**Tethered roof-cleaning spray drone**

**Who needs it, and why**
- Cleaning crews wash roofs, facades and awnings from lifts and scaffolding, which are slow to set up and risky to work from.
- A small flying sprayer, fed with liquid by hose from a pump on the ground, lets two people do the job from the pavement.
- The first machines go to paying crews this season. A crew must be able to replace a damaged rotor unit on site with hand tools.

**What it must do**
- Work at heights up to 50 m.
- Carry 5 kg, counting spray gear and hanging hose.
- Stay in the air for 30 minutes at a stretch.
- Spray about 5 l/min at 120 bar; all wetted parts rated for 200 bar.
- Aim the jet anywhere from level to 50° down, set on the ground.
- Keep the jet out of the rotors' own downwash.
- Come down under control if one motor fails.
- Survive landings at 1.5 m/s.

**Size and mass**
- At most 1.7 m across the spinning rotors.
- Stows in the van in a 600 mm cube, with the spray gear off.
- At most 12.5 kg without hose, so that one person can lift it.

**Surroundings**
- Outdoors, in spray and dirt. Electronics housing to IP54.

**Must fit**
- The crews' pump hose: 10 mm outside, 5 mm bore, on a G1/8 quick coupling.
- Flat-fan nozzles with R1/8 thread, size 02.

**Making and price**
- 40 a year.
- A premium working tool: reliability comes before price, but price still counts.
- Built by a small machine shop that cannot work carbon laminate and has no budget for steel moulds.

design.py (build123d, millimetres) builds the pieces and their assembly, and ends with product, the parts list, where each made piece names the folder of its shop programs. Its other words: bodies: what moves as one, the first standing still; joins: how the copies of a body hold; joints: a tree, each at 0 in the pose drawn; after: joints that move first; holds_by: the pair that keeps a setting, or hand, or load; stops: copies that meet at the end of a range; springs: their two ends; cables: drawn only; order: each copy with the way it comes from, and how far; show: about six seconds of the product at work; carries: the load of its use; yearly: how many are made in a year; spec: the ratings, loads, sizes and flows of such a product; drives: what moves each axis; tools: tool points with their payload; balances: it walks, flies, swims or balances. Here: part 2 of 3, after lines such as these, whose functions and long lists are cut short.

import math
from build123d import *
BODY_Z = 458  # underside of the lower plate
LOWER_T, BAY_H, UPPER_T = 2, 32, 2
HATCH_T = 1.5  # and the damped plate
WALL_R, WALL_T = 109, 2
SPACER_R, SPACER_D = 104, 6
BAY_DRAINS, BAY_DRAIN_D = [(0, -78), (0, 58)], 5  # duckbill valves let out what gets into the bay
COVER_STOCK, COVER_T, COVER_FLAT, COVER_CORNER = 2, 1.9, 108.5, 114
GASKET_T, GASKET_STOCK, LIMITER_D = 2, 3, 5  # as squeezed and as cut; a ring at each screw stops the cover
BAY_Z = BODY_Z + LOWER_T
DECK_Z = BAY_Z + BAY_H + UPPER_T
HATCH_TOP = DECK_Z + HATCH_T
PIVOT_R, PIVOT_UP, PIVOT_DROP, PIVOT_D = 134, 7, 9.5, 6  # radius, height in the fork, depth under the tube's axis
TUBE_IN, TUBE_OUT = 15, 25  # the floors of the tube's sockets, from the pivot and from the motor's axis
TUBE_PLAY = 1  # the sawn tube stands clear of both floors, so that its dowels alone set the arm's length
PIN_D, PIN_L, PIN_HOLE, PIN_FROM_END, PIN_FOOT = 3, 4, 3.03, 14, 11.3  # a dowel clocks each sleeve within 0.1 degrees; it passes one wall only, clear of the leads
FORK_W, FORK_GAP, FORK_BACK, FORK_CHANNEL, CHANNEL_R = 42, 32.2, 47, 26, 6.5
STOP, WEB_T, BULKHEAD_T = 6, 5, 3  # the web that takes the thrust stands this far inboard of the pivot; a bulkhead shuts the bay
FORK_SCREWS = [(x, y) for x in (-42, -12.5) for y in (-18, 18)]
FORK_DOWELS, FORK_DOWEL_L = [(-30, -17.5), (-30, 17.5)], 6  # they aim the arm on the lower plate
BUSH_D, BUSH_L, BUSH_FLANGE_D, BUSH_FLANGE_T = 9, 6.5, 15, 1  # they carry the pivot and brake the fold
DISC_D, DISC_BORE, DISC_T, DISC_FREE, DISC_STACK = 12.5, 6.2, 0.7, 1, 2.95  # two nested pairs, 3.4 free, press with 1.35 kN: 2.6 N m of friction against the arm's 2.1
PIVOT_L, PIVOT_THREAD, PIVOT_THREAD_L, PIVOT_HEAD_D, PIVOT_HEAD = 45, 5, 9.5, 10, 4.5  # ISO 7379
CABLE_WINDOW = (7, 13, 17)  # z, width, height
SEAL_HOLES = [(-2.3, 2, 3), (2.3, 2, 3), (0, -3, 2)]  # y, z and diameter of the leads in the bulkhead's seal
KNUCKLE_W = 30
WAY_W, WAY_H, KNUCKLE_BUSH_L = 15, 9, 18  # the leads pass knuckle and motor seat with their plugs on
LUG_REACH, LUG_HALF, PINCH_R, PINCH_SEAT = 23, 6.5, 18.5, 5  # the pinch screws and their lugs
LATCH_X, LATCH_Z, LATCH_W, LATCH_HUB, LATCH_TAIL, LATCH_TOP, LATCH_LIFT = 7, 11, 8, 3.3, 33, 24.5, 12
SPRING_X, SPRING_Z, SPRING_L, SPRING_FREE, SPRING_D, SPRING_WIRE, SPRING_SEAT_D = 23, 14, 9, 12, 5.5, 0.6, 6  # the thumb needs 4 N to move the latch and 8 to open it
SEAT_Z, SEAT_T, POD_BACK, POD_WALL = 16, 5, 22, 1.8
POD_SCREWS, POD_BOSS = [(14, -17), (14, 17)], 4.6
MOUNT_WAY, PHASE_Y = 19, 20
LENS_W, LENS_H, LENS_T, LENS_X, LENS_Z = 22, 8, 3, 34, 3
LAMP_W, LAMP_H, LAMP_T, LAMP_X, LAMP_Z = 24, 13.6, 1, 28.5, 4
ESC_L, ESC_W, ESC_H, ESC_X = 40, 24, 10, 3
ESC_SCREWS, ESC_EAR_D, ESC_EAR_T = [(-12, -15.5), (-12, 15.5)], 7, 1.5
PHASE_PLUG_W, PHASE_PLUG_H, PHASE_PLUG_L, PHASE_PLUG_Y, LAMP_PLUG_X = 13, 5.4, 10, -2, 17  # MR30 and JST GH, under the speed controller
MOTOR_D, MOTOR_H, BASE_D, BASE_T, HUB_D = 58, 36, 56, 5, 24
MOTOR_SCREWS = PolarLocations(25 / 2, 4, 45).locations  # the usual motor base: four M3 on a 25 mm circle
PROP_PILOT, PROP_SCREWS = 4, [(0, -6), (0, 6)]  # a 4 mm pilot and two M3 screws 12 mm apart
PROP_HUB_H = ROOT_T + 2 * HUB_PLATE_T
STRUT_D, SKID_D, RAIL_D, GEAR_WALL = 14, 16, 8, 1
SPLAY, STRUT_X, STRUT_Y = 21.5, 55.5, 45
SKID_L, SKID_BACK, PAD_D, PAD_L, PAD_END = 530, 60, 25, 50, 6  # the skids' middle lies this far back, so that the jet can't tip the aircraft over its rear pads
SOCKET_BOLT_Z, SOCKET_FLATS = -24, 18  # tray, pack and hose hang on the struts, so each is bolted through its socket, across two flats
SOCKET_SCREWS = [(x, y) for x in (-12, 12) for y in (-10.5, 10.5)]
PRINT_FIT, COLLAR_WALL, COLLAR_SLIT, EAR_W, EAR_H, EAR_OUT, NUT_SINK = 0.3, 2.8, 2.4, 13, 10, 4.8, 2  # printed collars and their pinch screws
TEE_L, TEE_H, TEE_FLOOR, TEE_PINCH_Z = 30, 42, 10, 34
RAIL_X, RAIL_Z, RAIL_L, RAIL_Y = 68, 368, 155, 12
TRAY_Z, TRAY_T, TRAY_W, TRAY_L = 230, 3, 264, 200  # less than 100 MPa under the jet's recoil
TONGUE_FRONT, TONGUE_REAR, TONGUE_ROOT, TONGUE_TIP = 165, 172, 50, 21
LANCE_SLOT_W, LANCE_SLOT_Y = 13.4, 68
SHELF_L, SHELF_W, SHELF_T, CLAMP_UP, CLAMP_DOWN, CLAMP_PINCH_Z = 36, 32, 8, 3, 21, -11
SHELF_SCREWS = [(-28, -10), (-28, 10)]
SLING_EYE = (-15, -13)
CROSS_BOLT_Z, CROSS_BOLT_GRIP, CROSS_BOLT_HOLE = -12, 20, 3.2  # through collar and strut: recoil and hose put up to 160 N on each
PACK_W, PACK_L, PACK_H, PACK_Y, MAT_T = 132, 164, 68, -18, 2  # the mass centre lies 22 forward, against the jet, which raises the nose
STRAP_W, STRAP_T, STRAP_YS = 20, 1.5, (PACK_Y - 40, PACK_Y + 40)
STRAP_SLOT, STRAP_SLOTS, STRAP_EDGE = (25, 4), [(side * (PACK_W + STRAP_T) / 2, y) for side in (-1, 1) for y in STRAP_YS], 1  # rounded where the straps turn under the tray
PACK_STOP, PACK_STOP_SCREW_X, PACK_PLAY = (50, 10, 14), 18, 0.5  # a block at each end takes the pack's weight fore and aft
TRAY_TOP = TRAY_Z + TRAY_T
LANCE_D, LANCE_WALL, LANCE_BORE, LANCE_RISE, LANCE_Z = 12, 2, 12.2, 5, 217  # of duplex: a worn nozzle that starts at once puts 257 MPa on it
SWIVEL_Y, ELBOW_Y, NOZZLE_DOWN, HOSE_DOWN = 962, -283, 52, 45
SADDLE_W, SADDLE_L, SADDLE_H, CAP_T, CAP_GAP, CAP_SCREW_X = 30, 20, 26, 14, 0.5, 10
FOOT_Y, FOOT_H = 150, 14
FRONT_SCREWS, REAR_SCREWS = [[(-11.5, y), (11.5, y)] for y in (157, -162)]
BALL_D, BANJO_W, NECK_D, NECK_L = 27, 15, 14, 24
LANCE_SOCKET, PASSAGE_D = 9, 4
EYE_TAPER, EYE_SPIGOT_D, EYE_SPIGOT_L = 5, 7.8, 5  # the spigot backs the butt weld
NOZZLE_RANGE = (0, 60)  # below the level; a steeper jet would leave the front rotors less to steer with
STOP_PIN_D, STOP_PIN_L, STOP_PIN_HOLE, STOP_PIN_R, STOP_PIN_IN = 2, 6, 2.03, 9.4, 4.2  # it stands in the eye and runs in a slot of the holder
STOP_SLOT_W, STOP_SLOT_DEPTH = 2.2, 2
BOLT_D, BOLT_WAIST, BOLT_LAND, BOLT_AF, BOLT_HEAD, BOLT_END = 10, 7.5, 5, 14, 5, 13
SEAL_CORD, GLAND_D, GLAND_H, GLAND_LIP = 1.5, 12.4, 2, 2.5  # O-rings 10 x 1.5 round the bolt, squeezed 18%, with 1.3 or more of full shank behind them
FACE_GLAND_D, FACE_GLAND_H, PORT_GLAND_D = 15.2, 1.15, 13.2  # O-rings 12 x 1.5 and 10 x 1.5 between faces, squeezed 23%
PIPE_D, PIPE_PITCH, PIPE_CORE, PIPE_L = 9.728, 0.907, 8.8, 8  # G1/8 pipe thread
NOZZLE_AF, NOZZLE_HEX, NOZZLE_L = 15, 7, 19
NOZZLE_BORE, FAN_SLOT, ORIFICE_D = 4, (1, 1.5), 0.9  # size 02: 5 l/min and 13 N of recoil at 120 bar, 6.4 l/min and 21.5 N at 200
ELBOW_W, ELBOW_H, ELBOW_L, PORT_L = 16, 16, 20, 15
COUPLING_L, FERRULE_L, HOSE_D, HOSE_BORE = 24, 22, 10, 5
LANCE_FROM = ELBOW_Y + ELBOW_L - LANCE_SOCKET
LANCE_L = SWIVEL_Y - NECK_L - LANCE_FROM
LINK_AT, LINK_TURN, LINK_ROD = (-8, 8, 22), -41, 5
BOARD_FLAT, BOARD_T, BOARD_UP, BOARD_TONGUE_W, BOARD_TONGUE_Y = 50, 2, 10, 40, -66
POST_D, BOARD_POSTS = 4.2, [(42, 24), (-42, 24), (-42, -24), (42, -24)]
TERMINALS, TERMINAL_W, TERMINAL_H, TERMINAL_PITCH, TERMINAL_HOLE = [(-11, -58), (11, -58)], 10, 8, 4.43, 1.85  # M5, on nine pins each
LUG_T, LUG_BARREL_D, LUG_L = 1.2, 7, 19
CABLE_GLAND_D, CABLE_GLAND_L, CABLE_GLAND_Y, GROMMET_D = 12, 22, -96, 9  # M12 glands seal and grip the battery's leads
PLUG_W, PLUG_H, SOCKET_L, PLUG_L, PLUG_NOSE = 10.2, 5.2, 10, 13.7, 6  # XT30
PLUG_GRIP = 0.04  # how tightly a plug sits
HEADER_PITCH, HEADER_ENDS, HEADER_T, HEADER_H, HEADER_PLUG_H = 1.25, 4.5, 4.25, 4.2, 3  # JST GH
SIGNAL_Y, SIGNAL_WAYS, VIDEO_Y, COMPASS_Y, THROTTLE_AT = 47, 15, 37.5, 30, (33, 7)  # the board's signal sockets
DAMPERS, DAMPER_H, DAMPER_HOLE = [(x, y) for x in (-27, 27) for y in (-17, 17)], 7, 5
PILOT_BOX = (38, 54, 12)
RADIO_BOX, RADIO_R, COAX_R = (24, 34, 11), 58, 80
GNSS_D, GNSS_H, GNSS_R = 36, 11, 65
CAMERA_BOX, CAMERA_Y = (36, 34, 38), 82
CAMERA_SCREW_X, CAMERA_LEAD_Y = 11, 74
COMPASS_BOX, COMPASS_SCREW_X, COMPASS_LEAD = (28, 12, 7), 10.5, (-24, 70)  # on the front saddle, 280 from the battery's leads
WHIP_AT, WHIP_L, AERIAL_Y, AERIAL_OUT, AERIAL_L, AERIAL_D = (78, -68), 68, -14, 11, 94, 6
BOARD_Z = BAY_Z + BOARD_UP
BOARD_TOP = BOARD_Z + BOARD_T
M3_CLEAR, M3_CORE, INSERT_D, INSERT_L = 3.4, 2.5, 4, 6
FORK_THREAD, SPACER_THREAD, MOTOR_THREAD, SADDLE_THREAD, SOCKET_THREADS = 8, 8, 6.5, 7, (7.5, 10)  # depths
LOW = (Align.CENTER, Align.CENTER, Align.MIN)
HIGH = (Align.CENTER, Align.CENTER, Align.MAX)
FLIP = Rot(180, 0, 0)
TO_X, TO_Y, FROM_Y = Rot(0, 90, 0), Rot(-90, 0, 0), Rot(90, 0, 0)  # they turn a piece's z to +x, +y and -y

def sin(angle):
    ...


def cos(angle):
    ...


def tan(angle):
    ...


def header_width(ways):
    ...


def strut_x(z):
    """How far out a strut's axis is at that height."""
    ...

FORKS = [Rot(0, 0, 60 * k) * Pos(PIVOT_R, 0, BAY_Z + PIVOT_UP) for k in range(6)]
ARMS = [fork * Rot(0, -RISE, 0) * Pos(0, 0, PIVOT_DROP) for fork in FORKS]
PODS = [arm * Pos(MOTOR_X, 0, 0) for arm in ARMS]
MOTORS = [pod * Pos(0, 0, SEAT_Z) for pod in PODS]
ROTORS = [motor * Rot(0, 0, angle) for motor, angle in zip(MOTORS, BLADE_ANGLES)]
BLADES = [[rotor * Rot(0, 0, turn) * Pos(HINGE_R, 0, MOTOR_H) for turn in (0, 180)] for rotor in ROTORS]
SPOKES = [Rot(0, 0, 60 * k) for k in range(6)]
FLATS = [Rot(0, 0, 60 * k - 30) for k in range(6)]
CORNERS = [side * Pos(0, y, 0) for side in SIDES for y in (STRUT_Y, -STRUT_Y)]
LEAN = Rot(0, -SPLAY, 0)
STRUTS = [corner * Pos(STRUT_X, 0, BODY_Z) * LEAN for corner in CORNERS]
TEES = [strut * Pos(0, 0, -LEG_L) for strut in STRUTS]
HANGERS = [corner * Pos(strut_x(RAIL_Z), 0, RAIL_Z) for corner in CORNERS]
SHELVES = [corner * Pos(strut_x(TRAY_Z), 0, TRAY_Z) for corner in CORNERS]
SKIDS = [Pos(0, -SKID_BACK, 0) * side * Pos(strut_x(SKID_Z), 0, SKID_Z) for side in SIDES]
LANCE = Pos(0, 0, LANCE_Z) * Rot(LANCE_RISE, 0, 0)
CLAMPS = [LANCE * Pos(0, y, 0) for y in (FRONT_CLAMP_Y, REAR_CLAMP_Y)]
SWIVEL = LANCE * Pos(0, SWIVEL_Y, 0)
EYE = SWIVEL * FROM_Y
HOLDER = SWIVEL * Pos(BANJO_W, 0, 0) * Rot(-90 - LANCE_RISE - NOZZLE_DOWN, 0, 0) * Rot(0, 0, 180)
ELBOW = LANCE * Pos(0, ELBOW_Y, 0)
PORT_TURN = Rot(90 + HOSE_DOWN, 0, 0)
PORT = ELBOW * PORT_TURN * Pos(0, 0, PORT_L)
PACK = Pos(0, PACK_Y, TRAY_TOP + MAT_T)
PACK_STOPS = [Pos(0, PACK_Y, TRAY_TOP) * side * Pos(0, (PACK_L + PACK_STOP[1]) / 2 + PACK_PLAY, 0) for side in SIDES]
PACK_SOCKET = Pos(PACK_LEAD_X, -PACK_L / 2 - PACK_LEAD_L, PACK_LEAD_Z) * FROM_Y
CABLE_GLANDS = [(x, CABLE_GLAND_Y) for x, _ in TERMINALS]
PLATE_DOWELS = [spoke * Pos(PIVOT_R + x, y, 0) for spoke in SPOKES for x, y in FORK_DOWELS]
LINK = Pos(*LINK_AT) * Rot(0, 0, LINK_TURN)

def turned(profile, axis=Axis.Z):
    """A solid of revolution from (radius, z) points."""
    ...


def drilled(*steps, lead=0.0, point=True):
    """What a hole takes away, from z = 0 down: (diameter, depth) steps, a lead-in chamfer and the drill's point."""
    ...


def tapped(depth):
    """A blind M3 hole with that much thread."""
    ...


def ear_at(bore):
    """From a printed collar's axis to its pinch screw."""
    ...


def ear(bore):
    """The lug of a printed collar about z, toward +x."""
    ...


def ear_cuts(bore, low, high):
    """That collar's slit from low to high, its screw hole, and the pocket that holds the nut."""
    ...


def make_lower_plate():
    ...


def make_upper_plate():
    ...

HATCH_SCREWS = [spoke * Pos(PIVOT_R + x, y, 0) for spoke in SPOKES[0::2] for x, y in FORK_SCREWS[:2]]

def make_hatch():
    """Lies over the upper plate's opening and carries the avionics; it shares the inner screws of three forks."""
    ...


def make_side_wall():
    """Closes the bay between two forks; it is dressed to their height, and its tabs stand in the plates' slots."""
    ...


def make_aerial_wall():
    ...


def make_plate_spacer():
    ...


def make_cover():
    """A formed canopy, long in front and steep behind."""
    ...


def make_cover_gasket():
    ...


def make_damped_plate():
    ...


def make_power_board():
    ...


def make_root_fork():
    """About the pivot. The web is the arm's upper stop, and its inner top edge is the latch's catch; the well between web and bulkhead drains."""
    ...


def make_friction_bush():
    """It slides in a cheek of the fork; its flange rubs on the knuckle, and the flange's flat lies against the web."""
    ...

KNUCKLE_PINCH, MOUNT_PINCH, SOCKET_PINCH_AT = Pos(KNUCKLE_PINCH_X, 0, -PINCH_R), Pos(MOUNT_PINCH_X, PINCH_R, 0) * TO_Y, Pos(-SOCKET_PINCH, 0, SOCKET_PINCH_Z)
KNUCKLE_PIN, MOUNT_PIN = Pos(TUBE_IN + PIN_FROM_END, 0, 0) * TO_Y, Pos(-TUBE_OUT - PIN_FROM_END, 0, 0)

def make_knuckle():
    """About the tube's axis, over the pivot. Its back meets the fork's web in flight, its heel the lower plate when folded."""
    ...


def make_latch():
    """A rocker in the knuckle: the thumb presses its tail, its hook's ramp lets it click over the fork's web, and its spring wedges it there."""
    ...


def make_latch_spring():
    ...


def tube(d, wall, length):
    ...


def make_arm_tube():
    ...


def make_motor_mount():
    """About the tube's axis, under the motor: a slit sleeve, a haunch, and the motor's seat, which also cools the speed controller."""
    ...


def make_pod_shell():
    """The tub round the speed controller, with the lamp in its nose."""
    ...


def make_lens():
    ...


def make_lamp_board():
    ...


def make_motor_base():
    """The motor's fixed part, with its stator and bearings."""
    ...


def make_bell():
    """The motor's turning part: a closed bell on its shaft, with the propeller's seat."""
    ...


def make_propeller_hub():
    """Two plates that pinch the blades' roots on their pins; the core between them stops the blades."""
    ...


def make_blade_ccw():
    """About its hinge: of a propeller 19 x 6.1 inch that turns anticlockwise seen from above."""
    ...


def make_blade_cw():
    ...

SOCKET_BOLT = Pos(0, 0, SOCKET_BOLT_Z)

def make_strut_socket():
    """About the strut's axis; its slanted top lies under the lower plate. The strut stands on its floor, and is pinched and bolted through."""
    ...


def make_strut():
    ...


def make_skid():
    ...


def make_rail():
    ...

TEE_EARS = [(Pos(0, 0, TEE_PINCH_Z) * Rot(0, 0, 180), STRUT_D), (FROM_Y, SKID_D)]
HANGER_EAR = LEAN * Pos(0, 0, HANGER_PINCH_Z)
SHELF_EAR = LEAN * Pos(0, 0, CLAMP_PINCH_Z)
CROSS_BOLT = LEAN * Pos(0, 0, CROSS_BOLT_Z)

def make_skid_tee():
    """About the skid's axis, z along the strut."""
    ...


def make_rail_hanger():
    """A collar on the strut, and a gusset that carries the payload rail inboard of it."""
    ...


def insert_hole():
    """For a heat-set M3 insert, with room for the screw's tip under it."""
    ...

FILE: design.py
def make_tray_clamp():
    """A collar bolted through the strut, a shelf for the tray, and a rib with an eye for the sling."""
    length = CLAMP_UP + CLAMP_DOWN
    with BuildPart() as clamp:
        with BuildSketch() as plan:
            Polygon((-SHELF_L, -SHELF_W / 2), (-18, -SHELF_W / 2), (0, -7), (0, 7), (-18, SHELF_W / 2), (-SHELF_L, SHELF_W / 2), align=None)
            fillet(plan.vertices().group_by(Axis.X)[0], 4)
        extrude(amount=-SHELF_T)
        with BuildSketch(Plane.XZ):
            Polygon((2 - SHELF_L, 1 - SHELF_T), (SLING_EYE[0] - 3, SLING_EYE[1] - 5.5), (0, -21), (0, 1 - SHELF_T), align=None)
            with Locations(SLING_EYE):
                Circle(2.25, mode=Mode.SUBTRACT)
        extrude(amount=2.5, both=True)
        with Locations(LEAN * Pos(0, 0, -CLAMP_DOWN)):
            Cylinder(STRUT_D / 2 + COLLAR_WALL, length, align=LOW)
        with Locations(CROSS_BOLT * TO_Y):
            Cylinder(4, CROSS_BOLT_GRIP)
            Cylinder(M3_CLEAR / 2, CROSS_BOLT_GRIP, mode=Mode.SUBTRACT)
        with Locations(SHELF_EAR):
            add(ear(STRUT_D))
            add(ear_cuts(STRUT_D, -length, length), mode=Mode.SUBTRACT)
        with Locations(LEAN * Pos(0, 0, CLAMP_UP), LEAN * Pos(0, 0, -CLAMP_DOWN) * FLIP):
            add(drilled((STRUT_D + PRINT_FIT, length / 2), lead=0.5, point=False), mode=Mode.SUBTRACT)
        with Locations(*SHELF_SCREWS):
            add(insert_hole(), mode=Mode.SUBTRACT)
    return clamp.part


def make_tray():
    x, y = TRAY_W / 2, TRAY_L / 2
    right = [(TONGUE_TIP, -TONGUE_REAR), (TONGUE_ROOT - 10, -y), (x, -y), (x, y), (TONGUE_ROOT, y), (TONGUE_TIP, TONGUE_FRONT)]
    with BuildPart() as tray:
        with BuildSketch() as plan:
            Polygon(*right, *[(-a, b) for a, b in reversed(right)], align=None)
            fillet(plan.vertices(), 5)
            with Locations((0, TONGUE_FRONT)):
                SlotOverall(2 * (TONGUE_FRONT - LANCE_SLOT_Y), LANCE_SLOT_W, rotation=90, mode=Mode.SUBTRACT)
            with Locations(*CORNERS), Locations(*[(strut_x(TRAY_Z) + a, b) for a, b in SHELF_SCREWS]):
                Circle(M3_CLEAR / 2, mode=Mode.SUBTRACT)
            with Locations(*FRONT_SCREWS, *REAR_SCREWS, *[(side * PACK_STOP_SCREW_X, stop.position.Y) for stop in PACK_STOPS for side in (-1, 1)]):
                Circle(M3_CLEAR / 2, mode=Mode.SUBTRACT)
        extrude(amount=TRAY_T)
        with BuildSketch():
            with Locations(*STRAP_SLOTS):
                SlotOverall(*STRAP_SLOT, rotation=90)
        extrude(amount=TRAY_T, mode=Mode.SUBTRACT)
        fillet(tray.edges(Select.LAST).group_by(Axis.Z)[0], STRAP_EDGE)
    return tray.part


def make_pack_stop():
    """A block across the tray; the pack, at -y, drops in past its chamfer."""
    length, width, height = PACK_STOP
    with BuildPart() as stop:
        with BuildSketch():
            RectangleRounded(length, width, 3)
        extrude(amount=height)
        chamfer(stop.edges().group_by(Axis.Z)[-1], 2)
        with Locations(*[Pos(side * PACK_STOP_SCREW_X, 0, 0) * FLIP for side in (-1, 1)]):
            add(insert_hole(), mode=Mode.SUBTRACT)
    return stop.part


def make_battery_mat():
    with BuildPart() as mat:
        with BuildSketch():
            RectangleRounded(PACK_W - 10, PACK_L - 10, 8)
        extrude(amount=MAT_T)
    return mat.part


# ---------------------------------------------------------------- lance


def on_lance(clamp, y, z):
    """A point of the aircraft's centre plane, in a lance clamp's y and z."""
    point = (clamp.inverse() * Pos(0, y, z)).position
    return point.Y, point.Z


def make_front_saddle():
    """About the lance's axis; its foot lies on the tray's front tongue."""
    half, clamp = SADDLE_L / 2, CLAMPS[0]
    toe = on_lance(clamp, FOOT_Y, TRAY_TOP)
    heel = (toe[0] + (toe[1] - CAP_GAP) / tan(LANCE_RISE), CAP_GAP)
    with BuildPart() as saddle:
        with BuildSketch(Plane.YZ) as side:
            Polygon(toe, heel, (half, CAP_GAP), (half, SADDLE_H), (-half, SADDLE_H), (-half, FOOT_H), (toe[0], FOOT_H), align=None)
            for corner, radius in (((half, SADDLE_H), 4), ((-half, SADDLE_H), 4), ((-half, FOOT_H), 6.5), ((toe[0], FOOT_H), 2)):
                fillet(side.vertices().sort_by_distance(corner)[0], radius)
        extrude(amount=SADDLE_W / 2, both=True)
        with Locations(TO_Y):
            Hole(LANCE_D / 2)
        with Locations(*[Pos(x, 0, CAP_GAP) * FLIP for x in (-CAP_SCREW_X, CAP_SCREW_X)], *[clamp.inverse() * Pos(x, y, TRAY_TOP) * FLIP for x, y in FRONT_SCREWS]):
            add(tapped(SADDLE_THREAD), mode=Mode.SUBTRACT)
        with Locations(*[(side * COMPASS_SCREW_X, 0, SADDLE_H) for side in (-1, 1)]):
            add(tapped(SADDLE_THREAD), mode=Mode.SUBTRACT)
    return saddle.part


def make_rear_saddle():
    """About the lance's axis; it hangs under the tray's rear tongue."""
    level = CLAMPS[1].inverse()
    with BuildPart() as saddle:
        with BuildSketch(Plane.XY.offset(CAP_GAP)):
            RectangleRounded(SADDLE_W, SADDLE_L, 2)
        extrude(amount=40)
        split(bisect_by=Plane(level * Pos(0, 0, TRAY_Z)), keep=Keep.BOTTOM)
        with Locations(TO_Y):
            Hole(LANCE_D / 2)
        with Locations(*[Pos(x, 0, CAP_GAP) * FLIP for x in (-CAP_SCREW_X, CAP_SCREW_X)], *[level * Pos(x, y, TRAY_Z) for x, y in REAR_SCREWS]):
            add(tapped(SADDLE_THREAD), mode=Mode.SUBTRACT)
    return saddle.part


def make_lance_cap():
    with BuildPart() as cap:
        with BuildSketch(Plane.XY.offset(-CAP_GAP)):
            RectangleRounded(SADDLE_W, SADDLE_L, 2)
        extrude(amount=-CAP_T)
        with Locations(TO_Y):
            Hole(LANCE_D / 2)
        with Locations((-CAP_SCREW_X, 0), (CAP_SCREW_X, 0)):
            Hole(M3_CLEAR / 2)
    return cap.part


def make_lance():
    return tube(LANCE_D, LANCE_WALL, LANCE_L)


def pipe_port():
    """A G1/8 port."""
    return [(PIPE_D, PIPE_L + 1.5), (PIPE_CORE, PIPE_L + 3.5)]


def make_inlet_elbow():
    """About the point where the port's axis meets the lance's."""
    half, across = ELBOW_H / 2, ELBOW_W / 2
    corner = (across * sin(HOSE_DOWN) - PORT_L * cos(HOSE_DOWN), -across * cos(HOSE_DOWN) - PORT_L * sin(HOSE_DOWN))
    crotch = (corner[0] + (-half - corner[1]) / tan(HOSE_DOWN), -half)
    tip = (corner[0] - (half - corner[1]) * tan(HOSE_DOWN), half)
    with BuildPart() as elbow:
        with BuildSketch(Plane.YZ) as side:
            Polygon(tip, corner, crotch, (ELBOW_L, -half), (ELBOW_L, half), align=None)
            fillet(side.vertices().sort_by_distance(tip)[0], 2.5)
            fillet(side.vertices().sort_by_distance(crotch)[0], 5)
        extrude(amount=across, both=True)
        with Locations(Pos(0, ELBOW_L, 0) * TO_Y):
            add(drilled((LANCE_BORE, LANCE_SOCKET), (PASSAGE_D, ELBOW_L + 3), lead=0.3), mode=Mode.SUBTRACT)
        with Locations(PORT_TURN * Pos(0, 0, PORT_L)):
            add(drilled(pipe_port()[0], (PIPE_CORE, PORT_L - 2)), mode=Mode.SUBTRACT)
    return elbow.part


EYE_NECK = [(NECK_D / 2, NECK_L - EYE_TAPER), (LANCE_D / 2, NECK_L), (EYE_SPIGOT_D / 2, NECK_L), (EYE_SPIGOT_D / 2, NECK_L + EYE_SPIGOT_L - 0.5), (EYE_SPIGOT_D / 2 - 0.5, NECK_L + EYE_SPIGOT_L)]
HOLDER_NECK = [(NECK_D / 2, NECK_L - 0.5), (NECK_D / 2 - 0.5, NECK_L)]
STOP_PIN = Pos(BANJO_W / 2, 0, -STOP_PIN_R) * TO_X


def banjo(neck):
    """A ball with a neck along z, flatted and bored along x, with an O-ring's groove near its -x side."""
    with BuildPart() as part:
        with BuildSketch(Plane.XZ):
            Circle(BALL_D / 2)
            Polygon((0, 0), (NECK_D / 2, 0), *neck, (0, neck[-1][1]), align=None)
            Rectangle(BALL_D, 3 * NECK_L, align=(Align.MIN, Align.CENTER), mode=Mode.INTERSECT)
        revolve(axis=Axis.Z)
        Box(BANJO_W, 2 * BALL_D, 3 * NECK_L, mode=Mode.INTERSECT)
        with Locations(Pos(-BANJO_W / 2, 0, 0) * Rot(0, -90, 0)):
            add(drilled((BOLT_D, GLAND_LIP), (GLAND_D, GLAND_LIP + GLAND_H), (BOLT_D, BANJO_W), point=False), mode=Mode.SUBTRACT)
    return part.part


def make_swivel_eye():
    with BuildPart() as eye:
        add(banjo(EYE_NECK))
        with Locations((0, 0, NECK_L + EYE_SPIGOT_L)):
            add(drilled((PASSAGE_D, NECK_L + EYE_SPIGOT_L)), mode=Mode.SUBTRACT)
        with Locations(Pos(BANJO_W / 2, 0, 0) * TO_X):
            Cylinder(FACE_GLAND_D / 2, FACE_GLAND_H, align=HIGH, mode=Mode.SUBTRACT)
        with Locations(STOP_PIN):
            add(drilled((STOP_PIN_HOLE, STOP_PIN_IN), (STOP_PIN_D - 0.15, STOP_PIN_IN + 0.7)), mode=Mode.SUBTRACT)
    return eye.part


def stop_slot():
    """In the holder's face toward the eye; the pin meets its ends."""
    play = math.degrees((STOP_SLOT_W - STOP_PIN_D) / 2 / STOP_PIN_R)
    first, last = NOZZLE_RANGE[0] + LANCE_RISE + play, NOZZLE_RANGE[1] + LANCE_RISE - play
    with BuildSketch(Plane.YZ.offset(BANJO_W / 2)) as slot:
        with BuildLine(mode=Mode.PRIVATE):
            arc = CenterArc((0, 0), STOP_PIN_R, 90 - last, last - first)
        SlotArc(arc, STOP_SLOT_W)
    return slot.sketch


def make_nozzle_holder():
    with BuildPart() as holder:
        add(banjo(HOLDER_NECK))
        with Locations((0, 0, NECK_L)):
            add(drilled(*pipe_port(), (PASSAGE_D, NECK_L)), mode=Mode.SUBTRACT)
        extrude(stop_slot(), STOP_SLOT_DEPTH, dir=(-1, 0, 0), mode=Mode.SUBTRACT)
    return holder.part


BOLT_GRIP, BOLT_R = 2 * BANJO_W - 0.5, BOLT_D / 2 - 0.03  # the shoulder stays short of the washer
BOLT_NEAR = [(BOLT_R, 0), (BOLT_R, -BOLT_LAND), (BOLT_R - 0.5, -BOLT_LAND - 1)]
BOLT_MIDDLE = [(BOLT_WAIST / 2, -BOLT_LAND - 1), (BOLT_WAIST / 2, BOLT_LAND - BOLT_GRIP), (BOLT_R, BOLT_LAND - BOLT_GRIP)]
BOLT_FAR = [(BOLT_R, 0.7 - BOLT_GRIP), (BOLT_R - 0.4, -BOLT_GRIP)]
BOLT_TAIL = [(4, -BOLT_GRIP), (4, 0.8 - BOLT_GRIP - BOLT_END), (3.2, -BOLT_GRIP - BOLT_END)]  # the thread runs out under the washer, without a groove


def make_swivel_bolt():
    """The liquid passes round its waist from the eye to the holder; its M8 lock nut, at 8 N m, clamps the nozzle's pitch with 5 kN, of which 200 bar takes 2."""
    with BuildPart() as bolt:
        with BuildSketch():
            RegularPolygon(BOLT_AF / 2, 6, major_radius=False)
        extrude(amount=BOLT_HEAD)
        add(turned([(0, 0), *BOLT_NEAR, *BOLT_MIDDLE, *BOLT_FAR, *BOLT_TAIL, (0, -BOLT_GRIP - BOLT_END)]))
    return bolt.part


# ---------------------------------------------------------------- bought units


def make_nozzle():
    """A flat-fan nozzle, R1/8: the jet spreads along the slot in its tip."""
    r = NOZZLE_AF / 2 - 0.3
    with BuildPart() as nozzle:
        with BuildSketch():
            RegularPolygon(NOZZLE_AF / 2, 6, major_radius=False)
        extrude(amount=NOZZLE_HEX)
        add(turned([(0, -PIPE_L), (PIPE_D / 2 - 0.7, -PIPE_L), (PIPE_D / 2, 0.7 - PIPE_L), (PIPE_D / 2, 0), (r, 0), (r, NOZZLE_L - 3), (r - 1.7, NOZZLE_L), (0, NOZZLE_L)]))
        with Locations(Pos(0, 0, -PIPE_L) * FLIP):
            add(drilled((NOZZLE_BORE, PIPE_L + NOZZLE_L - 3), (ORIFICE_D, PIPE_L + NOZZLE_L)), mode=Mode.SUBTRACT)
        with Locations((0, 0, NOZZLE_L)):
            Box(NOZZLE_AF + 2, *FAN_SLOT, align=HIGH, mode=Mode.SUBTRACT)
    return nozzle.part


def make_quick_coupling():
    with BuildPart() as coupling:
        add(turned([(0, -PIPE_L), (PIPE_D / 2, -PIPE_L), (PIPE_D / 2, 0), (6.5, 0), (6.5, 8), (7.5, 9), (7.5, COUPLING_L - 1), (6.5, COUPLING_L), (0, COUPLING_L)]))
        with BuildSketch():
            RegularPolygon(8, 6, major_radius=False)
        extrude(amount=6)
        add(make_ring(PIPE_D, PORT_GLAND_D, FACE_GLAND_H), mode=Mode.SUBTRACT)
        with Locations((0, 0, COUPLING_L)):
            add(drilled((8, 14), (HOSE_BORE, COUPLING_L + PIPE_L)), mode=Mode.SUBTRACT)
    return coupling.part


def make_hose_end():
    bore = HOSE_BORE / 2
    return turned([(bore, -14), (3.5, -14), (4 + PLUG_GRIP / 2, -13), (4 + PLUG_GRIP / 2, 0), (6.5, 0), (6.5, FERRULE_L - 2), (HOSE_D / 2 + 0.3, FERRULE_L), (bore, FERRULE_L)])


def rounded_box(length, width, height, radius):
    with BuildPart() as box:
        with BuildSketch():
            RectangleRounded(length, width, radius)
        extrude(amount=height)
        chamfer(box.edges().group_by(Axis.Z)[-1], min(1, radius / 2))
    return box.part


def make_battery():
    with BuildPart() as pack:
        Box(PACK_W, PACK_L, PACK_H, align=LOW)
        fillet(pack.edges(), 4)
    return pack.part


def make_battery_socket():
    """It hangs on the pack's two short, stiff leads."""
    with BuildPart() as socket:
        add(rounded_box(28, 16, 26, 5))
        with Locations((0, 0, 26)):
            Box(21, 10, 12, align=HIGH, mode=Mode.SUBTRACT)
    return socket.part


def make_battery_plug():
    with BuildPart() as plug:
        add(rounded_box(28, 16, 24, 5))
        Box(21, 10 + PLUG_GRIP, 11.5, align=HIGH)
    return plug.part


def make_battery_strap():
    """Round the pack and under the tray."""
    height = TRAY_T + MAT_T + PACK_H
    with BuildPart() as strap:
        with BuildSketch(Plane.XZ):
            with Locations((0, height / 2)):
                for grow, mode in ((STRAP_T, Mode.ADD), (0, Mode.SUBTRACT)):
                    with BuildSketch(mode=Mode.PRIVATE) as loop:
                        Rectangle(PACK_W + 2 * grow, height + 2 * grow)
                        fillet(loop.vertices().group_by(Axis.Y)[-1], 4 + grow)
                        fillet(loop.vertices().group_by(Axis.Y)[0], 1 + grow)
                    add(loop.sketch, mode=mode)
        extrude(amount=STRAP_W / 2, both=True)
        with Locations((PACK_W / 4, 0, height + STRAP_T)):  # buckle
            add(rounded_box(14, STRAP_W + 6, 2, 2))
    return strap.part


def make_skid_pad():
    with BuildPart() as pad:
        with Locations((0, 0, PAD_END)):
            Cylinder(PAD_D / 2, PAD_L, align=HIGH)
        fillet(pad.edges().filter_by(GeomType.CIRCLE), 3.5)
        Cylinder(SKID_D / 2 - 0.25, PAD_L, align=HIGH, mode=Mode.SUBTRACT)
    return pad.part


LINK_CORNERS = [(-17, 17), (-16, -6), (-9, -18.5), (15, -10), (18, 17)]


def make_sling_link():
    with BuildPart() as link:
        with BuildLine(Plane.XZ) as path:
            FilletPolyline(*LINK_CORNERS, radius=6, close=True)
        with BuildSketch(Plane(path.wire() @ 0, z_dir=path.wire() % 0)):
            Circle(LINK_ROD / 2)
        sweep(path=path.wire())
    return link.part


def make_cord_sleeve():
    with BuildPart() as sleeve:
        with BuildSketch():
            SlotOverall(10, 6.5)
            SlotOverall(5.4, 2.7, mode=Mode.SUBTRACT)
        extrude(amount=7, both=True)
    return sleeve.part


PHASE_PLUG = Pos(0, PHASE_PLUG_Y, -ESC_H - PHASE_PLUG_H / 2) * TO_Y
LAMP_SOCKET = Pos(LAMP_PLUG_X, 0, -ESC_H) * FLIP * Rot(0, 0, 90)


def make_speed_controller():
    """It hangs under the motor's seat by two ears, with sockets for the motor and the lamp on its free side."""
    with BuildPart() as controller:
        with Locations(Pos(ESC_X, 0, 0) * FLIP):
            add(rounded_box(ESC_L, ESC_W, ESC_H, 2))
        with BuildSketch():
            SlotCenterPoint((ESC_SCREWS[0][0], 0), ESC_SCREWS[0], ESC_EAR_D)
            with Locations(*ESC_SCREWS):
                Circle(M3_CLEAR / 2, mode=Mode.SUBTRACT)
        extrude(amount=-ESC_EAR_T)
        for wall, depth, mode in ((0, PHASE_PLUG_L - 1.5, Mode.ADD), (1, PLUG_NOSE, Mode.SUBTRACT)):
            with BuildSketch(Plane(PHASE_PLUG)):
                SlotOverall(PHASE_PLUG_W - 2 * wall, PHASE_PLUG_H - 2 * wall)
            extrude(amount=-depth, mode=mode)
        with Locations(LAMP_SOCKET):
            add(make_header(2))
    return controller.part


def make_phase_plug():
    with BuildPart() as plug:
        for wall, length in ((0, PHASE_PLUG_L), (1 - PLUG_GRIP / 2, 0.2 - PLUG_NOSE)):
            with BuildSketch():
                SlotOverall(PHASE_PLUG_W - 2 * wall, PHASE_PLUG_H - 2 * wall)
            extrude(amount=length)
    return plug.part


def make_compass():
    with BuildPart() as compass:
        add(rounded_box(*COMPASS_BOX, 2))
        with Locations((-COMPASS_SCREW_X, 0), (COMPASS_SCREW_X, 0)):
            Hole(1.6)
    return compass.part


def make_flight_controller():
    return rounded_box(*PILOT_BOX, 3)


def make_radio():
    return rounded_box(*RADIO_BOX, 2)


def make_satellite_receiver():
    with BuildPart() as puck:
        Cylinder(GNSS_D / 2, GNSS_H, align=LOW)
        fillet(puck.edges().group_by(Axis.Z)[-1], 4)
    return puck.part


def make_camera():
    """The pilot's camera, hanging from z = 0 and looking along +y."""
    width, length, height = CAMERA_BOX
    with BuildPart() as camera:
        with Locations(FLIP):
            add(rounded_box(width, length, height, 4))
        with Locations(Pos(0, length / 2, -0.6 * height) * TO_Y):
            add(turned([(0, 0), (9, 0), (9, 7), (7, 7), (6, 6), (0, 6.8)]))
        with Locations((-CAMERA_SCREW_X, 0), (CAMERA_SCREW_X, 0)):
            add(tapped(7), mode=Mode.SUBTRACT)
    return camera.part


def make_whip_aerial():
    r = AERIAL_D / 2
    return turned([(0, 8), (r, 8), (r, 0), (4.5, 0), (4.5, -14), (3.5, -16), (3, 2 - WHIP_L), (1.5, -WHIP_L), (0, -WHIP_L)])


def make_video_aerial():
    """An elbow through the wall at x = 0, a thin stem and a cloverleaf in a ball."""
    with BuildPart() as aerial:
        with Locations(TO_X):
            Cylinder(AERIAL_D / 2, 8, align=HIGH)
            Cylinder(4.5, AERIAL_OUT, align=LOW)
        with Locations((AERIAL_OUT, 0, 5)):
            Box(10, 10, 10, align=HIGH)
            Cylinder(3.5, 24, align=HIGH)
            Cylinder(1.6, AERIAL_L, align=HIGH)
        with Locations((AERIAL_OUT, 0, -AERIAL_L)):
            Sphere(7.5)
    return aerial.part


def make_arm_socket():
    """Its nose stands out over the board's edge, at x = 0."""
    with BuildPart() as socket:
        Box(SOCKET_L, PLUG_W, PLUG_H, align=(Align.MAX, Align.CENTER, Align.MIN))
        with Locations((0, 0, PLUG_H / 2)):
            Box(PLUG_NOSE, PLUG_W - 1.4, PLUG_H - 1.4 + PLUG_GRIP, align=(Align.MIN, Align.CENTER, Align.CENTER))
    return socket.part


def make_arm_plug():
    with BuildPart() as plug:
        Box(PLUG_L, PLUG_W, PLUG_H, align=(Align.MIN, Align.CENTER, Align.MIN))
        with Locations((0, 0, PLUG_H / 2)):
            Box(PLUG_NOSE + 0.2, PLUG_W - 1.4, PLUG_H - 1.4, align=(Align.MIN, Align.CENTER, Align.CENTER), mode=Mode.SUBTRACT)
    return plug.part


def make_header(ways):
    with BuildPart() as header:
        Box(header_width(ways), HEADER_T, HEADER_H, align=LOW)
        with Locations((0, 0, 1.2)):
            Box(header_width(ways) - 1.6, HEADER_T - 1.4, HEADER_H, align=LOW, mode=Mode.SUBTRACT)
    return header.part


def make_header_plug(ways):
    with BuildPart() as plug:
        Box(header_width(ways), HEADER_T, HEADER_PLUG_H, align=LOW)
        Box(header_width(ways) - 1.6, HEADER_T - 1.4 + PLUG_GRIP, HEADER_H - 1.4, align=HIGH)
    return plug.part


def make_battery_terminal():
    with BuildPart() as terminal:
        Box(TERMINAL_W, TERMINAL_W, TERMINAL_H, align=LOW)
        Hole(2.5)
    return terminal.part


def make_battery_lug():
    """About its screw; its lead leaves toward -y."""
    with BuildPart() as lug:
        with BuildSketch():
            Circle(TERMINAL_W / 2)
            Rectangle(LUG_BARREL_D, LUG_L / 2 + 1, align=(Align.CENTER, Align.MAX))
            Circle(2.65, mode=Mode.SUBTRACT)
        extrude(amount=LUG_T)
        with Locations(Pos(0, -LUG_L, LUG_BARREL_D / 2 - 0.2) * TO_Y):
            Cylinder(LUG_BARREL_D / 2, LUG_L / 2 + 1, align=LOW)
    return lug.part


def make_drain_valve():
    """A duckbill, pushed into the plate from below."""
    with BuildPart() as valve:
        with BuildSketch(Plane.XY.offset(-1)):
            Circle(BAY_DRAIN_D / 2)
        with BuildSketch(Plane.XY.offset(-7)):
            Ellipse(BAY_DRAIN_D / 2, 0.5)
        loft()
        Cylinder(BAY_DRAIN_D / 2 + 1.5, 1, align=HIGH)
        add(make_ring(BAY_DRAIN_D - 2, BAY_DRAIN_D + 0.3, LOWER_T))
    return valve.part


def make_way_bush(length):
    """Lines an oval cable way."""
    with BuildPart() as bush:
        with BuildSketch():
            SlotOverall(WAY_W + 0.2, WAY_H + 0.2)
            SlotOverall(WAY_W - 1.8, WAY_H - 1.8, mode=Mode.SUBTRACT)
        extrude(amount=length)
    return bush.part


def make_damper():
    neck, lip, top = DAMPER_HOLE / 2, DAMPER_HOLE / 2 + 0.8, DAMPER_H + HATCH_T
    with BuildPart() as damper:
        with Locations((0, 0, DAMPER_H / 2)):
            Cylinder(5, DAMPER_H)
        fillet(damper.edges().filter_by(GeomType.CIRCLE), 1.6)
        add(turned([(0, -HATCH_T - 1.5), (neck - 0.4, -HATCH_T - 1.5), (lip, -HATCH_T), (neck, -HATCH_T), (neck, top), (lip, top), (neck - 0.4, top + 1.5), (0, top + 1.5)]))
        Hole(1.2)
    return damper.part


def make_root_grommet():
    """Lines the window in a fork's web; its lip lies on the inboard side."""
    _, width, height = CABLE_WINDOW
    with BuildPart() as grommet:
        for grow, length, mode in ((0.3, WEB_T - 0.3, Mode.ADD), (3, -1.5, Mode.ADD), (-2, WEB_T, Mode.SUBTRACT), (-2, -2, Mode.SUBTRACT)):
            with BuildSketch():
                SlotOverall(height + grow, width + grow, rotation=90)
            extrude(amount=length, mode=mode)
    return grommet.part


def make_root_seal():
    """Split, so that it closes round an arm's leads; it snaps into the fork's bulkhead from the bay, which squeezes it 13%."""
    _, width, height = CABLE_WINDOW
    with BuildPart() as seal:
        for grow, start, length in ((5, -2, 2), (1, 0, BULKHEAD_T), (2.5, BULKHEAD_T, 1.2)):
            with BuildSketch(Plane.XY.offset(start)):
                SlotOverall(height + grow, width + grow, rotation=90)
            extrude(amount=length)
        for y, z, d in SEAL_HOLES:
            with Locations((y, z)):
                Hole(d / 2)
    return seal.part


def make_grommet():
    r = GROMMET_D / 2
    return turned([(3.2, -1.5), (r + 2, -1.5), (r + 2, 0), (r, 0), (r, HATCH_T), (r + 0.9, HATCH_T), (r - 0.3, HATCH_T + 1.5), (3.2, HATCH_T + 1.5)])


def make_breather():
    with BuildPart() as patch:
        Cylinder(5, 0.4, align=LOW)
    return patch.part


def make_disc_spring():
    """DIN 2093 A 12.5, at its free height."""
    return turned([(DISC_BORE / 2, 0), (DISC_D / 2, DISC_FREE - DISC_T), (DISC_D / 2, DISC_FREE), (DISC_BORE / 2, DISC_T)])


def make_pivot_bolt():
    """A shoulder screw."""
    shank, end, tip = PIVOT_D / 2 - 0.015, PIVOT_THREAD / 2, -PIVOT_L - PIVOT_THREAD_L
    with BuildPart() as bolt:
        add(turned([(0, tip), (end - 0.5, tip), (end, tip + 0.5), (end, -PIVOT_L), (shank - 0.3, -PIVOT_L), (shank, 0.3 - PIVOT_L), (shank, 0),
                    (PIVOT_HEAD_D / 2, 0), (PIVOT_HEAD_D / 2, PIVOT_HEAD - 0.5), (PIVOT_HEAD_D / 2 - 0.5, PIVOT_HEAD), (0, PIVOT_HEAD)]))
        with BuildSketch(Plane.XY.offset(PIVOT_HEAD)):
            RegularPolygon(1.5, 6, major_radius=False)
        extrude(amount=-2.5, mode=Mode.SUBTRACT)
    return bolt.part


# ---------------------------------------------------------------- standard parts


def screw(head, length):
    """An M3 screw with a hexagon socket; head: its outline from the shank outward and up."""
    top = head[-1][1]
    with BuildPart() as part:
        add(turned([(0, -length), (1.15, -length), (1.5, 0.36 - length), *head, (0, top)]))
        with BuildSketch(Plane.XY.offset(top)):
            RegularPolygon(1.25 if top > 2 else 1, 6, major_radius=False)
        extrude(amount=-1.1 - 0.5 * (top > 2), mode=Mode.SUBTRACT)
    return part.part


def make_cap_screw(length):
    return screw([(1.5, 0), (2.75, 0), (2.75, 2.7), (2.5, 3)], length)


def make_button_screw(length):
    return screw([(1.5, 0), (2.85, 0), (2.85, 0.25), (2.6, 0.66), (2, 1.25), (1.25, 1.65)], length)


def make_countersunk_screw(length):
    return screw([(1.5, -1.86), (3.36, 0)], length)


def make_terminal_screw():
    """ISO 7380, M5 x 8."""
    with BuildPart() as part:
        add(turned([(0, -8), (1.9, -8), (2.5, -7.4), (2.5, 0), (4.75, 0), (4.75, 0.4), (4.3, 1.1), (1.9, 2.75), (0, 2.75)]))
        with BuildSketch(Plane.XY.offset(2.75)):
            RegularPolygon(1.5, 6, major_radius=False)
        extrude(amount=-1.6, mode=Mode.SUBTRACT)
    return part.part


def make_nut(d, flats, height, collar=0.0):
    with BuildPart() as nut:
        with BuildSketch():
            RegularPolygon(flats / 2, 6, major_radius=False)
        extrude(amount=height)
        if collar:
            add(turned([(0, height), (0.47 * flats, height), (0.4 * flats, height + collar), (0, height + collar)]))
        Hole(d / 2)
    return nut.part


def make_ring(bore, outside, height):
    return tube(outside, (outside - bore) / 2, height)


def make_dowel(length, d=PIN_D):
    with BuildPart() as dowel:
        Cylinder(d / 2, length, align=LOW)
        chamfer(dowel.edges().filter_by(GeomType.CIRCLE), d / 10)
    return dowel.part

def make_cable_gland():
    r = CABLE_GLAND_D / 2
    with BuildPart() as gland:
        add(turned([(3, -8), (r, -8), (r, 5.5), (8.35, 5.5), (8.35, 16), (r, CABLE_GLAND_L), (3, CABLE_GLAND_L)]))
        add(make_nut(6, 15, 3.5))
    return gland.part


def make_insert():
    with BuildPart() as insert:
        Cylinder(INSERT_D / 2, INSERT_L, align=HIGH)
        Hole(1.5)
    return insert.part


def make_o_ring(bore):
    with BuildPart() as ring:
        Torus((bore + SEAL_CORD) / 2, SEAL_CORD / 2)
    return ring.part


# ---------------------------------------------------------------- places of the small pieces

DISC_SEAT = KNUCKLE_W / 2 + BUSH_L
DISCS = [TO_Y * Pos(0, 0, DISC_SEAT + DISC_STACK / 2) * turn * Pos(0, 0, -DISC_FREE - k * DISC_T) for turn, k in ((FLIP, 1), (FLIP, 0), (Rot(), 0), (Rot(), 1))]
UNDER_SEATS = [motor * Pos(0, 0, -SEAT_T) for motor in MOTORS]
THROTTLES = [spoke * Pos(*THROTTLE_AT, BOARD_TOP) * Rot(0, 0, -90) for spoke in SPOKES]
COMPASS = CLAMPS[0] * Pos(0, 0, SADDLE_H)
COLLARS = [*[(tee * place, bore) for tee in TEES for place, bore in TEE_EARS], *[(hanger * HANGER_EAR, STRUT_D) for hanger in HANGERS], *[(shelf * SHELF_EAR, STRUT_D) for shelf in SHELVES]]
CROSS_BOLTS = [*[(shelf * CROSS_BOLT, CROSS_BOLT_GRIP) for shelf in SHELVES], *[(strut * SOCKET_BOLT, SOCKET_FLATS) for strut in STRUTS]]
INSERTS = [shelf * Pos(x, y, 0) for shelf in SHELVES for x, y in SHELF_SCREWS]
STOP_INSERTS = [stop * Pos(side * PACK_STOP_SCREW_X, 0, 0) * FLIP for stop in PACK_STOPS for side in (-1, 1)]
TRAY_HOLES = [*INSERTS, *[Pos(x, y, TRAY_TOP) * FLIP for x, y in FRONT_SCREWS], *[Pos(x, y, TRAY_Z) for x, y in REAR_SCREWS], *STOP_INSERTS]
SLING_EYES = [SHELVES[k] * Pos(SLING_EYE[0], 0, SLING_EYE[1]) for k in (2, 0)]
SLING_ENDS = [LINK * Pos(x, 0, z) for x, z in ((-13.5, 13.5), (14, 13.5))]
SLEEVES = [Plane(end.position + (eye.position - end.position).normalized() * 66, z_dir=eye.position - end.position).location for eye, end in zip(SLING_EYES, SLING_ENDS)]
PLUGS_TOP = BOARD_TOP + HEADER_H + HEADER_PLUG_H
COVER_Z = DECK_Z + GASKET_T
DAMPED_Z = HATCH_TOP + DAMPER_H

if __name__ == "__main__":
    side_wall, spacer, fork, knuckle, latch, spring = make_side_wall(), make_plate_spacer(), make_root_fork(), make_knuckle(), make_latch(), make_latch_spring()
    pivot_bolt, arm_tube, mount, shell, lens, lamp = make_pivot_bolt(), make_arm_tube(), make_motor_mount(), make_pod_shell(), make_lens(), make_lamp_board()
    base, bell, hub, clockwise, anticlockwise = make_motor_base(), make_bell(), make_propeller_hub(), make_blade_cw(), make_blade_ccw()
    controller, phase_plug, bush, disc, pack_stop, valve = make_speed_controller(), make_phase_plug(), make_friction_bush(), make_disc_spring(), make_pack_stop(), make_drain_valve()
    socket, strut, skid, rail, tee, pad = make_strut_socket(), make_strut(), make_skid(), make_rail(), make_skid_tee(), make_skid_pad()
    hanger, tray_clamp, cap, strap, sleeve = make_rail_hanger(), make_tray_clamp(), make_lance_cap(), make_battery_strap(), make_cord_sleeve()
    arm_socket, arm_plug, damper, insert = make_arm_socket(), make_arm_plug(), make_damper(), make_insert()
    header_2, plug_2, header_4, plug_4, terminal, lug = make_header(2), make_header_plug(2), make_header(4), make_header_plug(4), make_battery_terminal(), make_battery_lug()
    root_grommet, knuckle_bush, phase_bush, bung = make_root_grommet(), make_way_bush(KNUCKLE_BUSH_L), make_way_bush(SEAT_T), make_ring(2, GROMMET_D + 0.8, LOWER_T + 2)
    root_seal, limiter, gland, gland_nut = make_root_seal(), make_ring(3.2, LIMITER_D, GASKET_T), make_cable_gland(), make_nut(CABLE_GLAND_D, 15, 2.8)
    dowel, cross_pin, fork_dowel, terminal_screw = make_dowel(KNUCKLE_W), make_dowel(PIN_L), make_dowel(FORK_DOWEL_L), make_terminal_screw()
    button_6, button_8, button_10, button_12, button_14 = [make_button_screw(length) for length in (6, 8, 10, 12, 14)]
    cap_12, cap_16, cap_20, cap_25, countersunk = *[make_cap_screw(length) for length in (12, 16, 20, 25)], make_countersunk_screw(10)
    nut_3, nut_5, nut_6 = make_nut(3, 5.5, 2.4, 1.6), make_nut(5, 8, 4.7, 1.5), make_nut(6, 10, 3.2)
    washer_5, post, o_ring = make_ring(5.3, 10, 1), make_ring(3, POST_D, LOWER_T + BOARD_UP), make_o_ring(10)
    assembly = Compound(children=[
        Pos(0, 0, BODY_Z) * make_lower_plate(),  # Lower plate-1
        Pos(0, 0, BAY_Z + BAY_H) * make_upper_plate(),  # Upper plate-1
        FLATS[0] * Pos(WALL_R, 0, BAY_Z) * make_aerial_wall(),  # Aerial wall-1
        *[flat * Pos(WALL_R, 0, BAY_Z) * side_wall for flat in FLATS[1:]],  # Side wall
        *[flat * Pos(SPACER_R, 0, BAY_Z) * spacer for flat in FLATS],  # Plate spacer
        *[flat * Pos(SPACER_R, 0, BODY_Z) * FLIP * button_8 for flat in FLATS],  # Spacer screw
        Pos(0, 0, DECK_Z) * make_cover_gasket(),  # Cover gasket-1
        *[flat * Pos(SPACER_R, 0, DECK_Z) * limiter for flat in FLATS],  # Gasket limiter
        Pos(0, 0, COVER_Z) * make_cover(),  # Cover-1
        *[flat * Pos(SPACER_R, 0, COVER_Z + COVER_T) * button_12 for flat in FLATS],  # Cover screw
        *[place * fork for place in FORKS],  # Root fork
        *[Pos(0, 0, BODY_Z) * place * fork_dowel for place in PLATE_DOWELS],  # Fork dowel
        *[spoke * Pos(PIVOT_R + x, y, BODY_Z) * FLIP * button_8 for spoke in SPOKES for x, y in FORK_SCREWS],  # Lower fork screw
        *[spoke * Pos(PIVOT_R + x, y, DECK_Z) * button_8 for k, spoke in enumerate(SPOKES) for x, y in (FORK_SCREWS if k % 2 else FORK_SCREWS[2:])],  # Upper fork screw
        Pos(0, 0, DECK_Z) * make_hatch(),  # Hatch-1
        *[Pos(0, 0, HATCH_TOP) * place * button_10 for place in HATCH_SCREWS],  # Hatch screw
        *[place * turn * Pos(0, 0, KNUCKLE_W / 2) * bush for place in FORKS for turn in (TO_Y, FROM_Y)],  # Friction bush
        *[place * step * disc for place in FORKS for step in DISCS],  # Disc spring
        *[place * Pos(0, DISC_SEAT + DISC_STACK, 0) * TO_Y * pivot_bolt for place in FORKS],  # Pivot bolt
        *[place * Pos(0, -DISC_SEAT, 0) * FROM_Y * washer_5 for place in FORKS],  # Pivot washer
        *[place * Pos(0, -DISC_SEAT - 1, 0) * FROM_Y * nut_5 for place in FORKS],  # Pivot nut
        *[arm * knuckle for arm in ARMS],  # Knuckle
        *[arm * latch for arm in ARMS],  # Latch
        *[arm * Pos(SPRING_X, 0, SPRING_Z) * spring for arm in ARMS],  # Latch spring
        *[arm * Pos(LATCH_X, -KNUCKLE_W / 2, LATCH_Z) * TO_Y * dowel for arm in ARMS],  # Latch pin
        *[arm * Pos(TUBE_IN + TUBE_PLAY, 0, 0) * TO_X * arm_tube for arm in ARMS],  # Arm tube
        *[place * Pos(0, 0, PIN_FOOT) * cross_pin for arm, pod in zip(ARMS, PODS) for place in (arm * KNUCKLE_PIN, pod * MOUNT_PIN)],  # Cross pin
        *[place * Pos(0, PINCH_SEAT, 0) * TO_Y * cap_12 for arm, pod in zip(ARMS, PODS) for place in (arm * KNUCKLE_PINCH, pod * MOUNT_PINCH)],  # Arm pinch screw
        *[place * Pos(-STOP - WEB_T, 0, CABLE_WINDOW[0]) * Plane.YZ.location * root_grommet for place in FORKS],  # Root grommet
        *[place * Pos(-FORK_BACK, 0, CABLE_WINDOW[0]) * Plane.YZ.location * root_seal for place in FORKS],  # Root seal
        *[arm * Pos(TUBE_IN - KNUCKLE_BUSH_L, 0, 0) * Plane.YZ.location * knuckle_bush for arm in ARMS],  # Knuckle bush
        *[seat * Pos(0, PHASE_Y, 0) * phase_bush for seat in UNDER_SEATS],  # Phase bush
        *[pod * mount for pod in PODS],  # Motor mount
        *[pod * shell for pod in PODS],  # Pod shell
        *[pod * Pos(x, y, SEAT_Z - SEAT_T - POD_BOSS) * FLIP * button_8 for pod in PODS for x, y in POD_SCREWS],  # Pod screw
        *[pod * Pos(LENS_X, 0, LENS_Z) * Plane.YZ.location * lens for pod in PODS],  # Lens
        *[pod * Pos(LAMP_X, 0, LAMP_Z) * Plane.YZ.location * lamp for pod in PODS],  # Lamp board
        *[seat * controller for seat in UNDER_SEATS],  # Speed controller
        *[seat * Pos(x, y, -ESC_EAR_T) * FLIP * button_6 for seat in UNDER_SEATS for x, y in ESC_SCREWS],  # Controller screw
        *[seat * PHASE_PLUG * phase_plug for seat in UNDER_SEATS],  # Phase plug
        *[seat * LAMP_SOCKET * Pos(0, 0, HEADER_H) * plug_2 for seat in UNDER_SEATS],  # Lamp plug
        *[motor * base for motor in MOTORS],  # Motor base
        *[motor * place * Pos(0, 0, 0.1 - SEAT_T) * FLIP * countersunk for motor in MOTORS for place in MOTOR_SCREWS],  # Motor screw
        *[rotor * bell for rotor in ROTORS],  # Bell
        *[rotor * Pos(0, 0, MOTOR_H) * hub for rotor in ROTORS[0::2]],  # Propeller CW
        *[rotor * Pos(0, 0, MOTOR_H) * hub for rotor in ROTORS[1::2]],  # Propeller CCW
        *[place * clockwise for pair in BLADES[0::2] for place in pair],  # Blade CW
        *[place * anticlockwise for pair in BLADES[1::2] for place in pair],  # Blade CCW
        *[rotor * Pos(x, y, MOTOR_H + PROP_HUB_H) * button_14 for rotor in ROTORS for x, y in PROP_SCREWS],  # Prop screw
        *[place * socket for place in STRUTS],  # Strut socket
        *[corner * Pos(STRUT_X + x, y, BAY_Z) * button_8 for corner in CORNERS for x, y in SOCKET_SCREWS],  # Socket screw
        *[place * SOCKET_PINCH_AT * Pos(0, PINCH_SEAT, 0) * TO_Y * cap_12 for place in STRUTS],  # Socket pinch screw
        *[place * Pos(0, 0, TEE_FLOOR) * strut for place in TEES],  # Strut
        *[place * tee for place in TEES],  # Skid tee
        *[place * Pos(0, -SKID_L / 2, 0) * TO_Y * skid for place in SKIDS],  # Skid
        *[place * turn * Pos(0, 0, SKID_L / 2) * pad for place in SKIDS for turn in (TO_Y, FROM_Y)],  # Skid pad
        *[place * hanger for place in HANGERS],  # Rail hanger
        *[Pos(side * RAIL_X, RAIL_Y - RAIL_L / 2, RAIL_Z) * TO_Y * rail for side in (1, -1)],  # Rail
        *[place * tray_clamp for place in SHELVES],  # Tray clamp
        *[place * Pos(ear_at(bore), EAR_W / 2, 0) * TO_Y * cap_16 for place, bore in COLLARS],  # Collar screw
        *[place * Pos(ear_at(bore), NUT_SINK - EAR_W / 2, 0) * FROM_Y * Rot(0, 0, 30) * nut_3 for place, bore in COLLARS],  # Collar nut
        *[place * Pos(0, grip / 2, 0) * TO_Y * cap_25 for place, grip in CROSS_BOLTS],  # Cross bolt
        *[place * Pos(0, -grip / 2, 0) * FROM_Y * nut_3 for place, grip in CROSS_BOLTS],  # Cross nut
        *[place * insert for place in (*INSERTS, *STOP_INSERTS)],  # Insert
        Pos(0, 0, TRAY_Z) * make_tray(),  # Tray-1
        *[place * Pos(0, 0, TRAY_T) * button_8 for place in TRAY_HOLES],  # Tray screw
        Pos(0, PACK_Y, TRAY_TOP) * make_battery_mat(),  # Battery mat-1
        *[place * pack_stop for place in PACK_STOPS],  # Pack stop
        PACK * make_battery(),  # Battery-1
        PACK * PACK_SOCKET * make_battery_socket(),  # Battery socket-1
        PACK * PACK_SOCKET * Pos(0, 0, 26) * make_battery_plug(),  # Battery plug-1
        *[Pos(0, y, TRAY_Z) * strap for y in STRAP_YS],  # Battery strap
        CLAMPS[0] * make_front_saddle(),  # Front saddle-1
        CLAMPS[1] * make_rear_saddle(),  # Rear saddle-1
        COMPASS * make_compass(),  # Compass-1
        *[COMPASS * Pos(side * COMPASS_SCREW_X, 0, COMPASS_BOX[2]) * button_12 for side in (-1, 1)],  # Compass screw
        *[clamp * cap for clamp in CLAMPS],  # Lance cap
        *[clamp * Pos(x, 0, -CAP_GAP - CAP_T) * FLIP * cap_20 for clamp in CLAMPS for x in (-CAP_SCREW_X, CAP_SCREW_X)],  # Cap screw
        LANCE * Pos(0, LANCE_FROM, 0) * TO_Y * make_lance(),  # Lance-1
        ELBOW * make_inlet_elbow(),  # Inlet elbow-1
        PORT * make_quick_coupling(),  # Quick coupling-1
        PORT * Pos(0, 0, FACE_GLAND_H / 2) * o_ring,  # Port seal-1
        PORT * Pos(0, 0, COUPLING_L) * make_hose_end(),  # Hose end-1
        EYE * make_swivel_eye(),  # Swivel eye-1
        EYE * STOP_PIN * Pos(0, 0, -STOP_PIN_IN) * make_dowel(STOP_PIN_L, STOP_PIN_D),  # Stop pin-1
        HOLDER * make_nozzle_holder(),  # Nozzle holder-1
        HOLDER * Pos(0, 0, NECK_L) * make_nozzle(),  # Nozzle-1
        SWIVEL * Pos(1.5 * BANJO_W, 0, 0) * TO_X * make_swivel_bolt(),  # Swivel bolt-1
        *[SWIVEL * Pos(x, 0, 0) * TO_X * o_ring for x in (GLAND_LIP + GLAND_H / 2 - BANJO_W / 2, 1.5 * BANJO_W - GLAND_LIP - GLAND_H / 2)],  # Bolt seal
        SWIVEL * Pos((BANJO_W - FACE_GLAND_H) / 2, 0, 0) * TO_X * make_o_ring(12),  # Face seal-1
        SWIVEL * Pos(-BANJO_W / 2, 0, 0) * Rot(0, -90, 0) * make_ring(8.4, 16, 1.6),  # Swivel washer-1
        SWIVEL * Pos(-BANJO_W / 2 - 1.6, 0, 0) * Rot(0, -90, 0) * make_nut(8, 13, 6.8, 2.4),  # Swivel nut-1
        LINK * make_sling_link(),  # Sling link-1
        *[place * sleeve for place in SLEEVES],  # Cord sleeve
        *[Pos(x, y, BODY_Z) * post for x, y in BOARD_POSTS],  # Board post
        Pos(0, 0, BOARD_Z) * make_power_board(),  # Power board-1
        *[Pos(x, y, BOARD_TOP) * button_8 for x, y in BOARD_POSTS],  # Board screw
        *[spoke * Pos(BOARD_FLAT, 0, BOARD_TOP) * arm_socket for spoke in SPOKES],  # Arm socket
        *[spoke * Pos(BOARD_FLAT, 0, BOARD_TOP) * arm_plug for spoke in SPOKES],  # Arm plug
        *[place * header_2 for place in THROTTLES],  # Throttle socket
        *[place * Pos(0, 0, HEADER_H) * plug_2 for place in THROTTLES],  # Throttle plug
        Pos(0, SIGNAL_Y, BOARD_TOP) * make_header(SIGNAL_WAYS),  # Signal socket-1
        Pos(0, SIGNAL_Y, BOARD_TOP + HEADER_H) * make_header_plug(SIGNAL_WAYS),  # Signal plug-1
        Pos(0, VIDEO_Y, BOARD_TOP) * header_4,  # Camera socket-1
        Pos(0, VIDEO_Y, BOARD_TOP + HEADER_H) * plug_4,  # Camera plug-1
        Pos(0, COMPASS_Y, BOARD_TOP) * header_4,  # Compass socket-1
        Pos(0, COMPASS_Y, BOARD_TOP + HEADER_H) * plug_4,  # Compass plug-1
        *[Pos(x, y, BOARD_TOP) * terminal for x, y in TERMINALS],  # Battery terminal
        *[Pos(x, y, BOARD_TOP + TERMINAL_H) * lug for x, y in TERMINALS],  # Battery lug
        *[Pos(x, y, BOARD_TOP + TERMINAL_H + LUG_T) * terminal_screw for x, y in TERMINALS],  # Terminal screw
        *[Pos(x, y, BODY_Z) * FLIP * gland for x, y in CABLE_GLANDS],  # Cable gland
        *[Pos(x, y, BAY_Z) * gland_nut for x, y in CABLE_GLANDS],  # Gland nut
        Pos(0, CAMERA_LEAD_Y, BODY_Z) * bung,  # Camera bung-1
        Pos(*COMPASS_LEAD, BODY_Z) * bung,  # Compass bung-1
        *[Pos(x, y, BODY_Z) * valve for x, y in BAY_DRAINS],  # Drain valve
        Pos(0, 0, BAY_Z) * make_breather(),  # Breather-1
        FLATS[0] * Pos(COAX_R, 0, HATCH_TOP) * FLIP * make_grommet(),  # Grommet-1
        *[Pos(x, y, HATCH_TOP) * damper for x, y in DAMPERS],  # Damper
        Pos(0, 0, DAMPED_Z) * make_damped_plate(),  # Damped plate-1
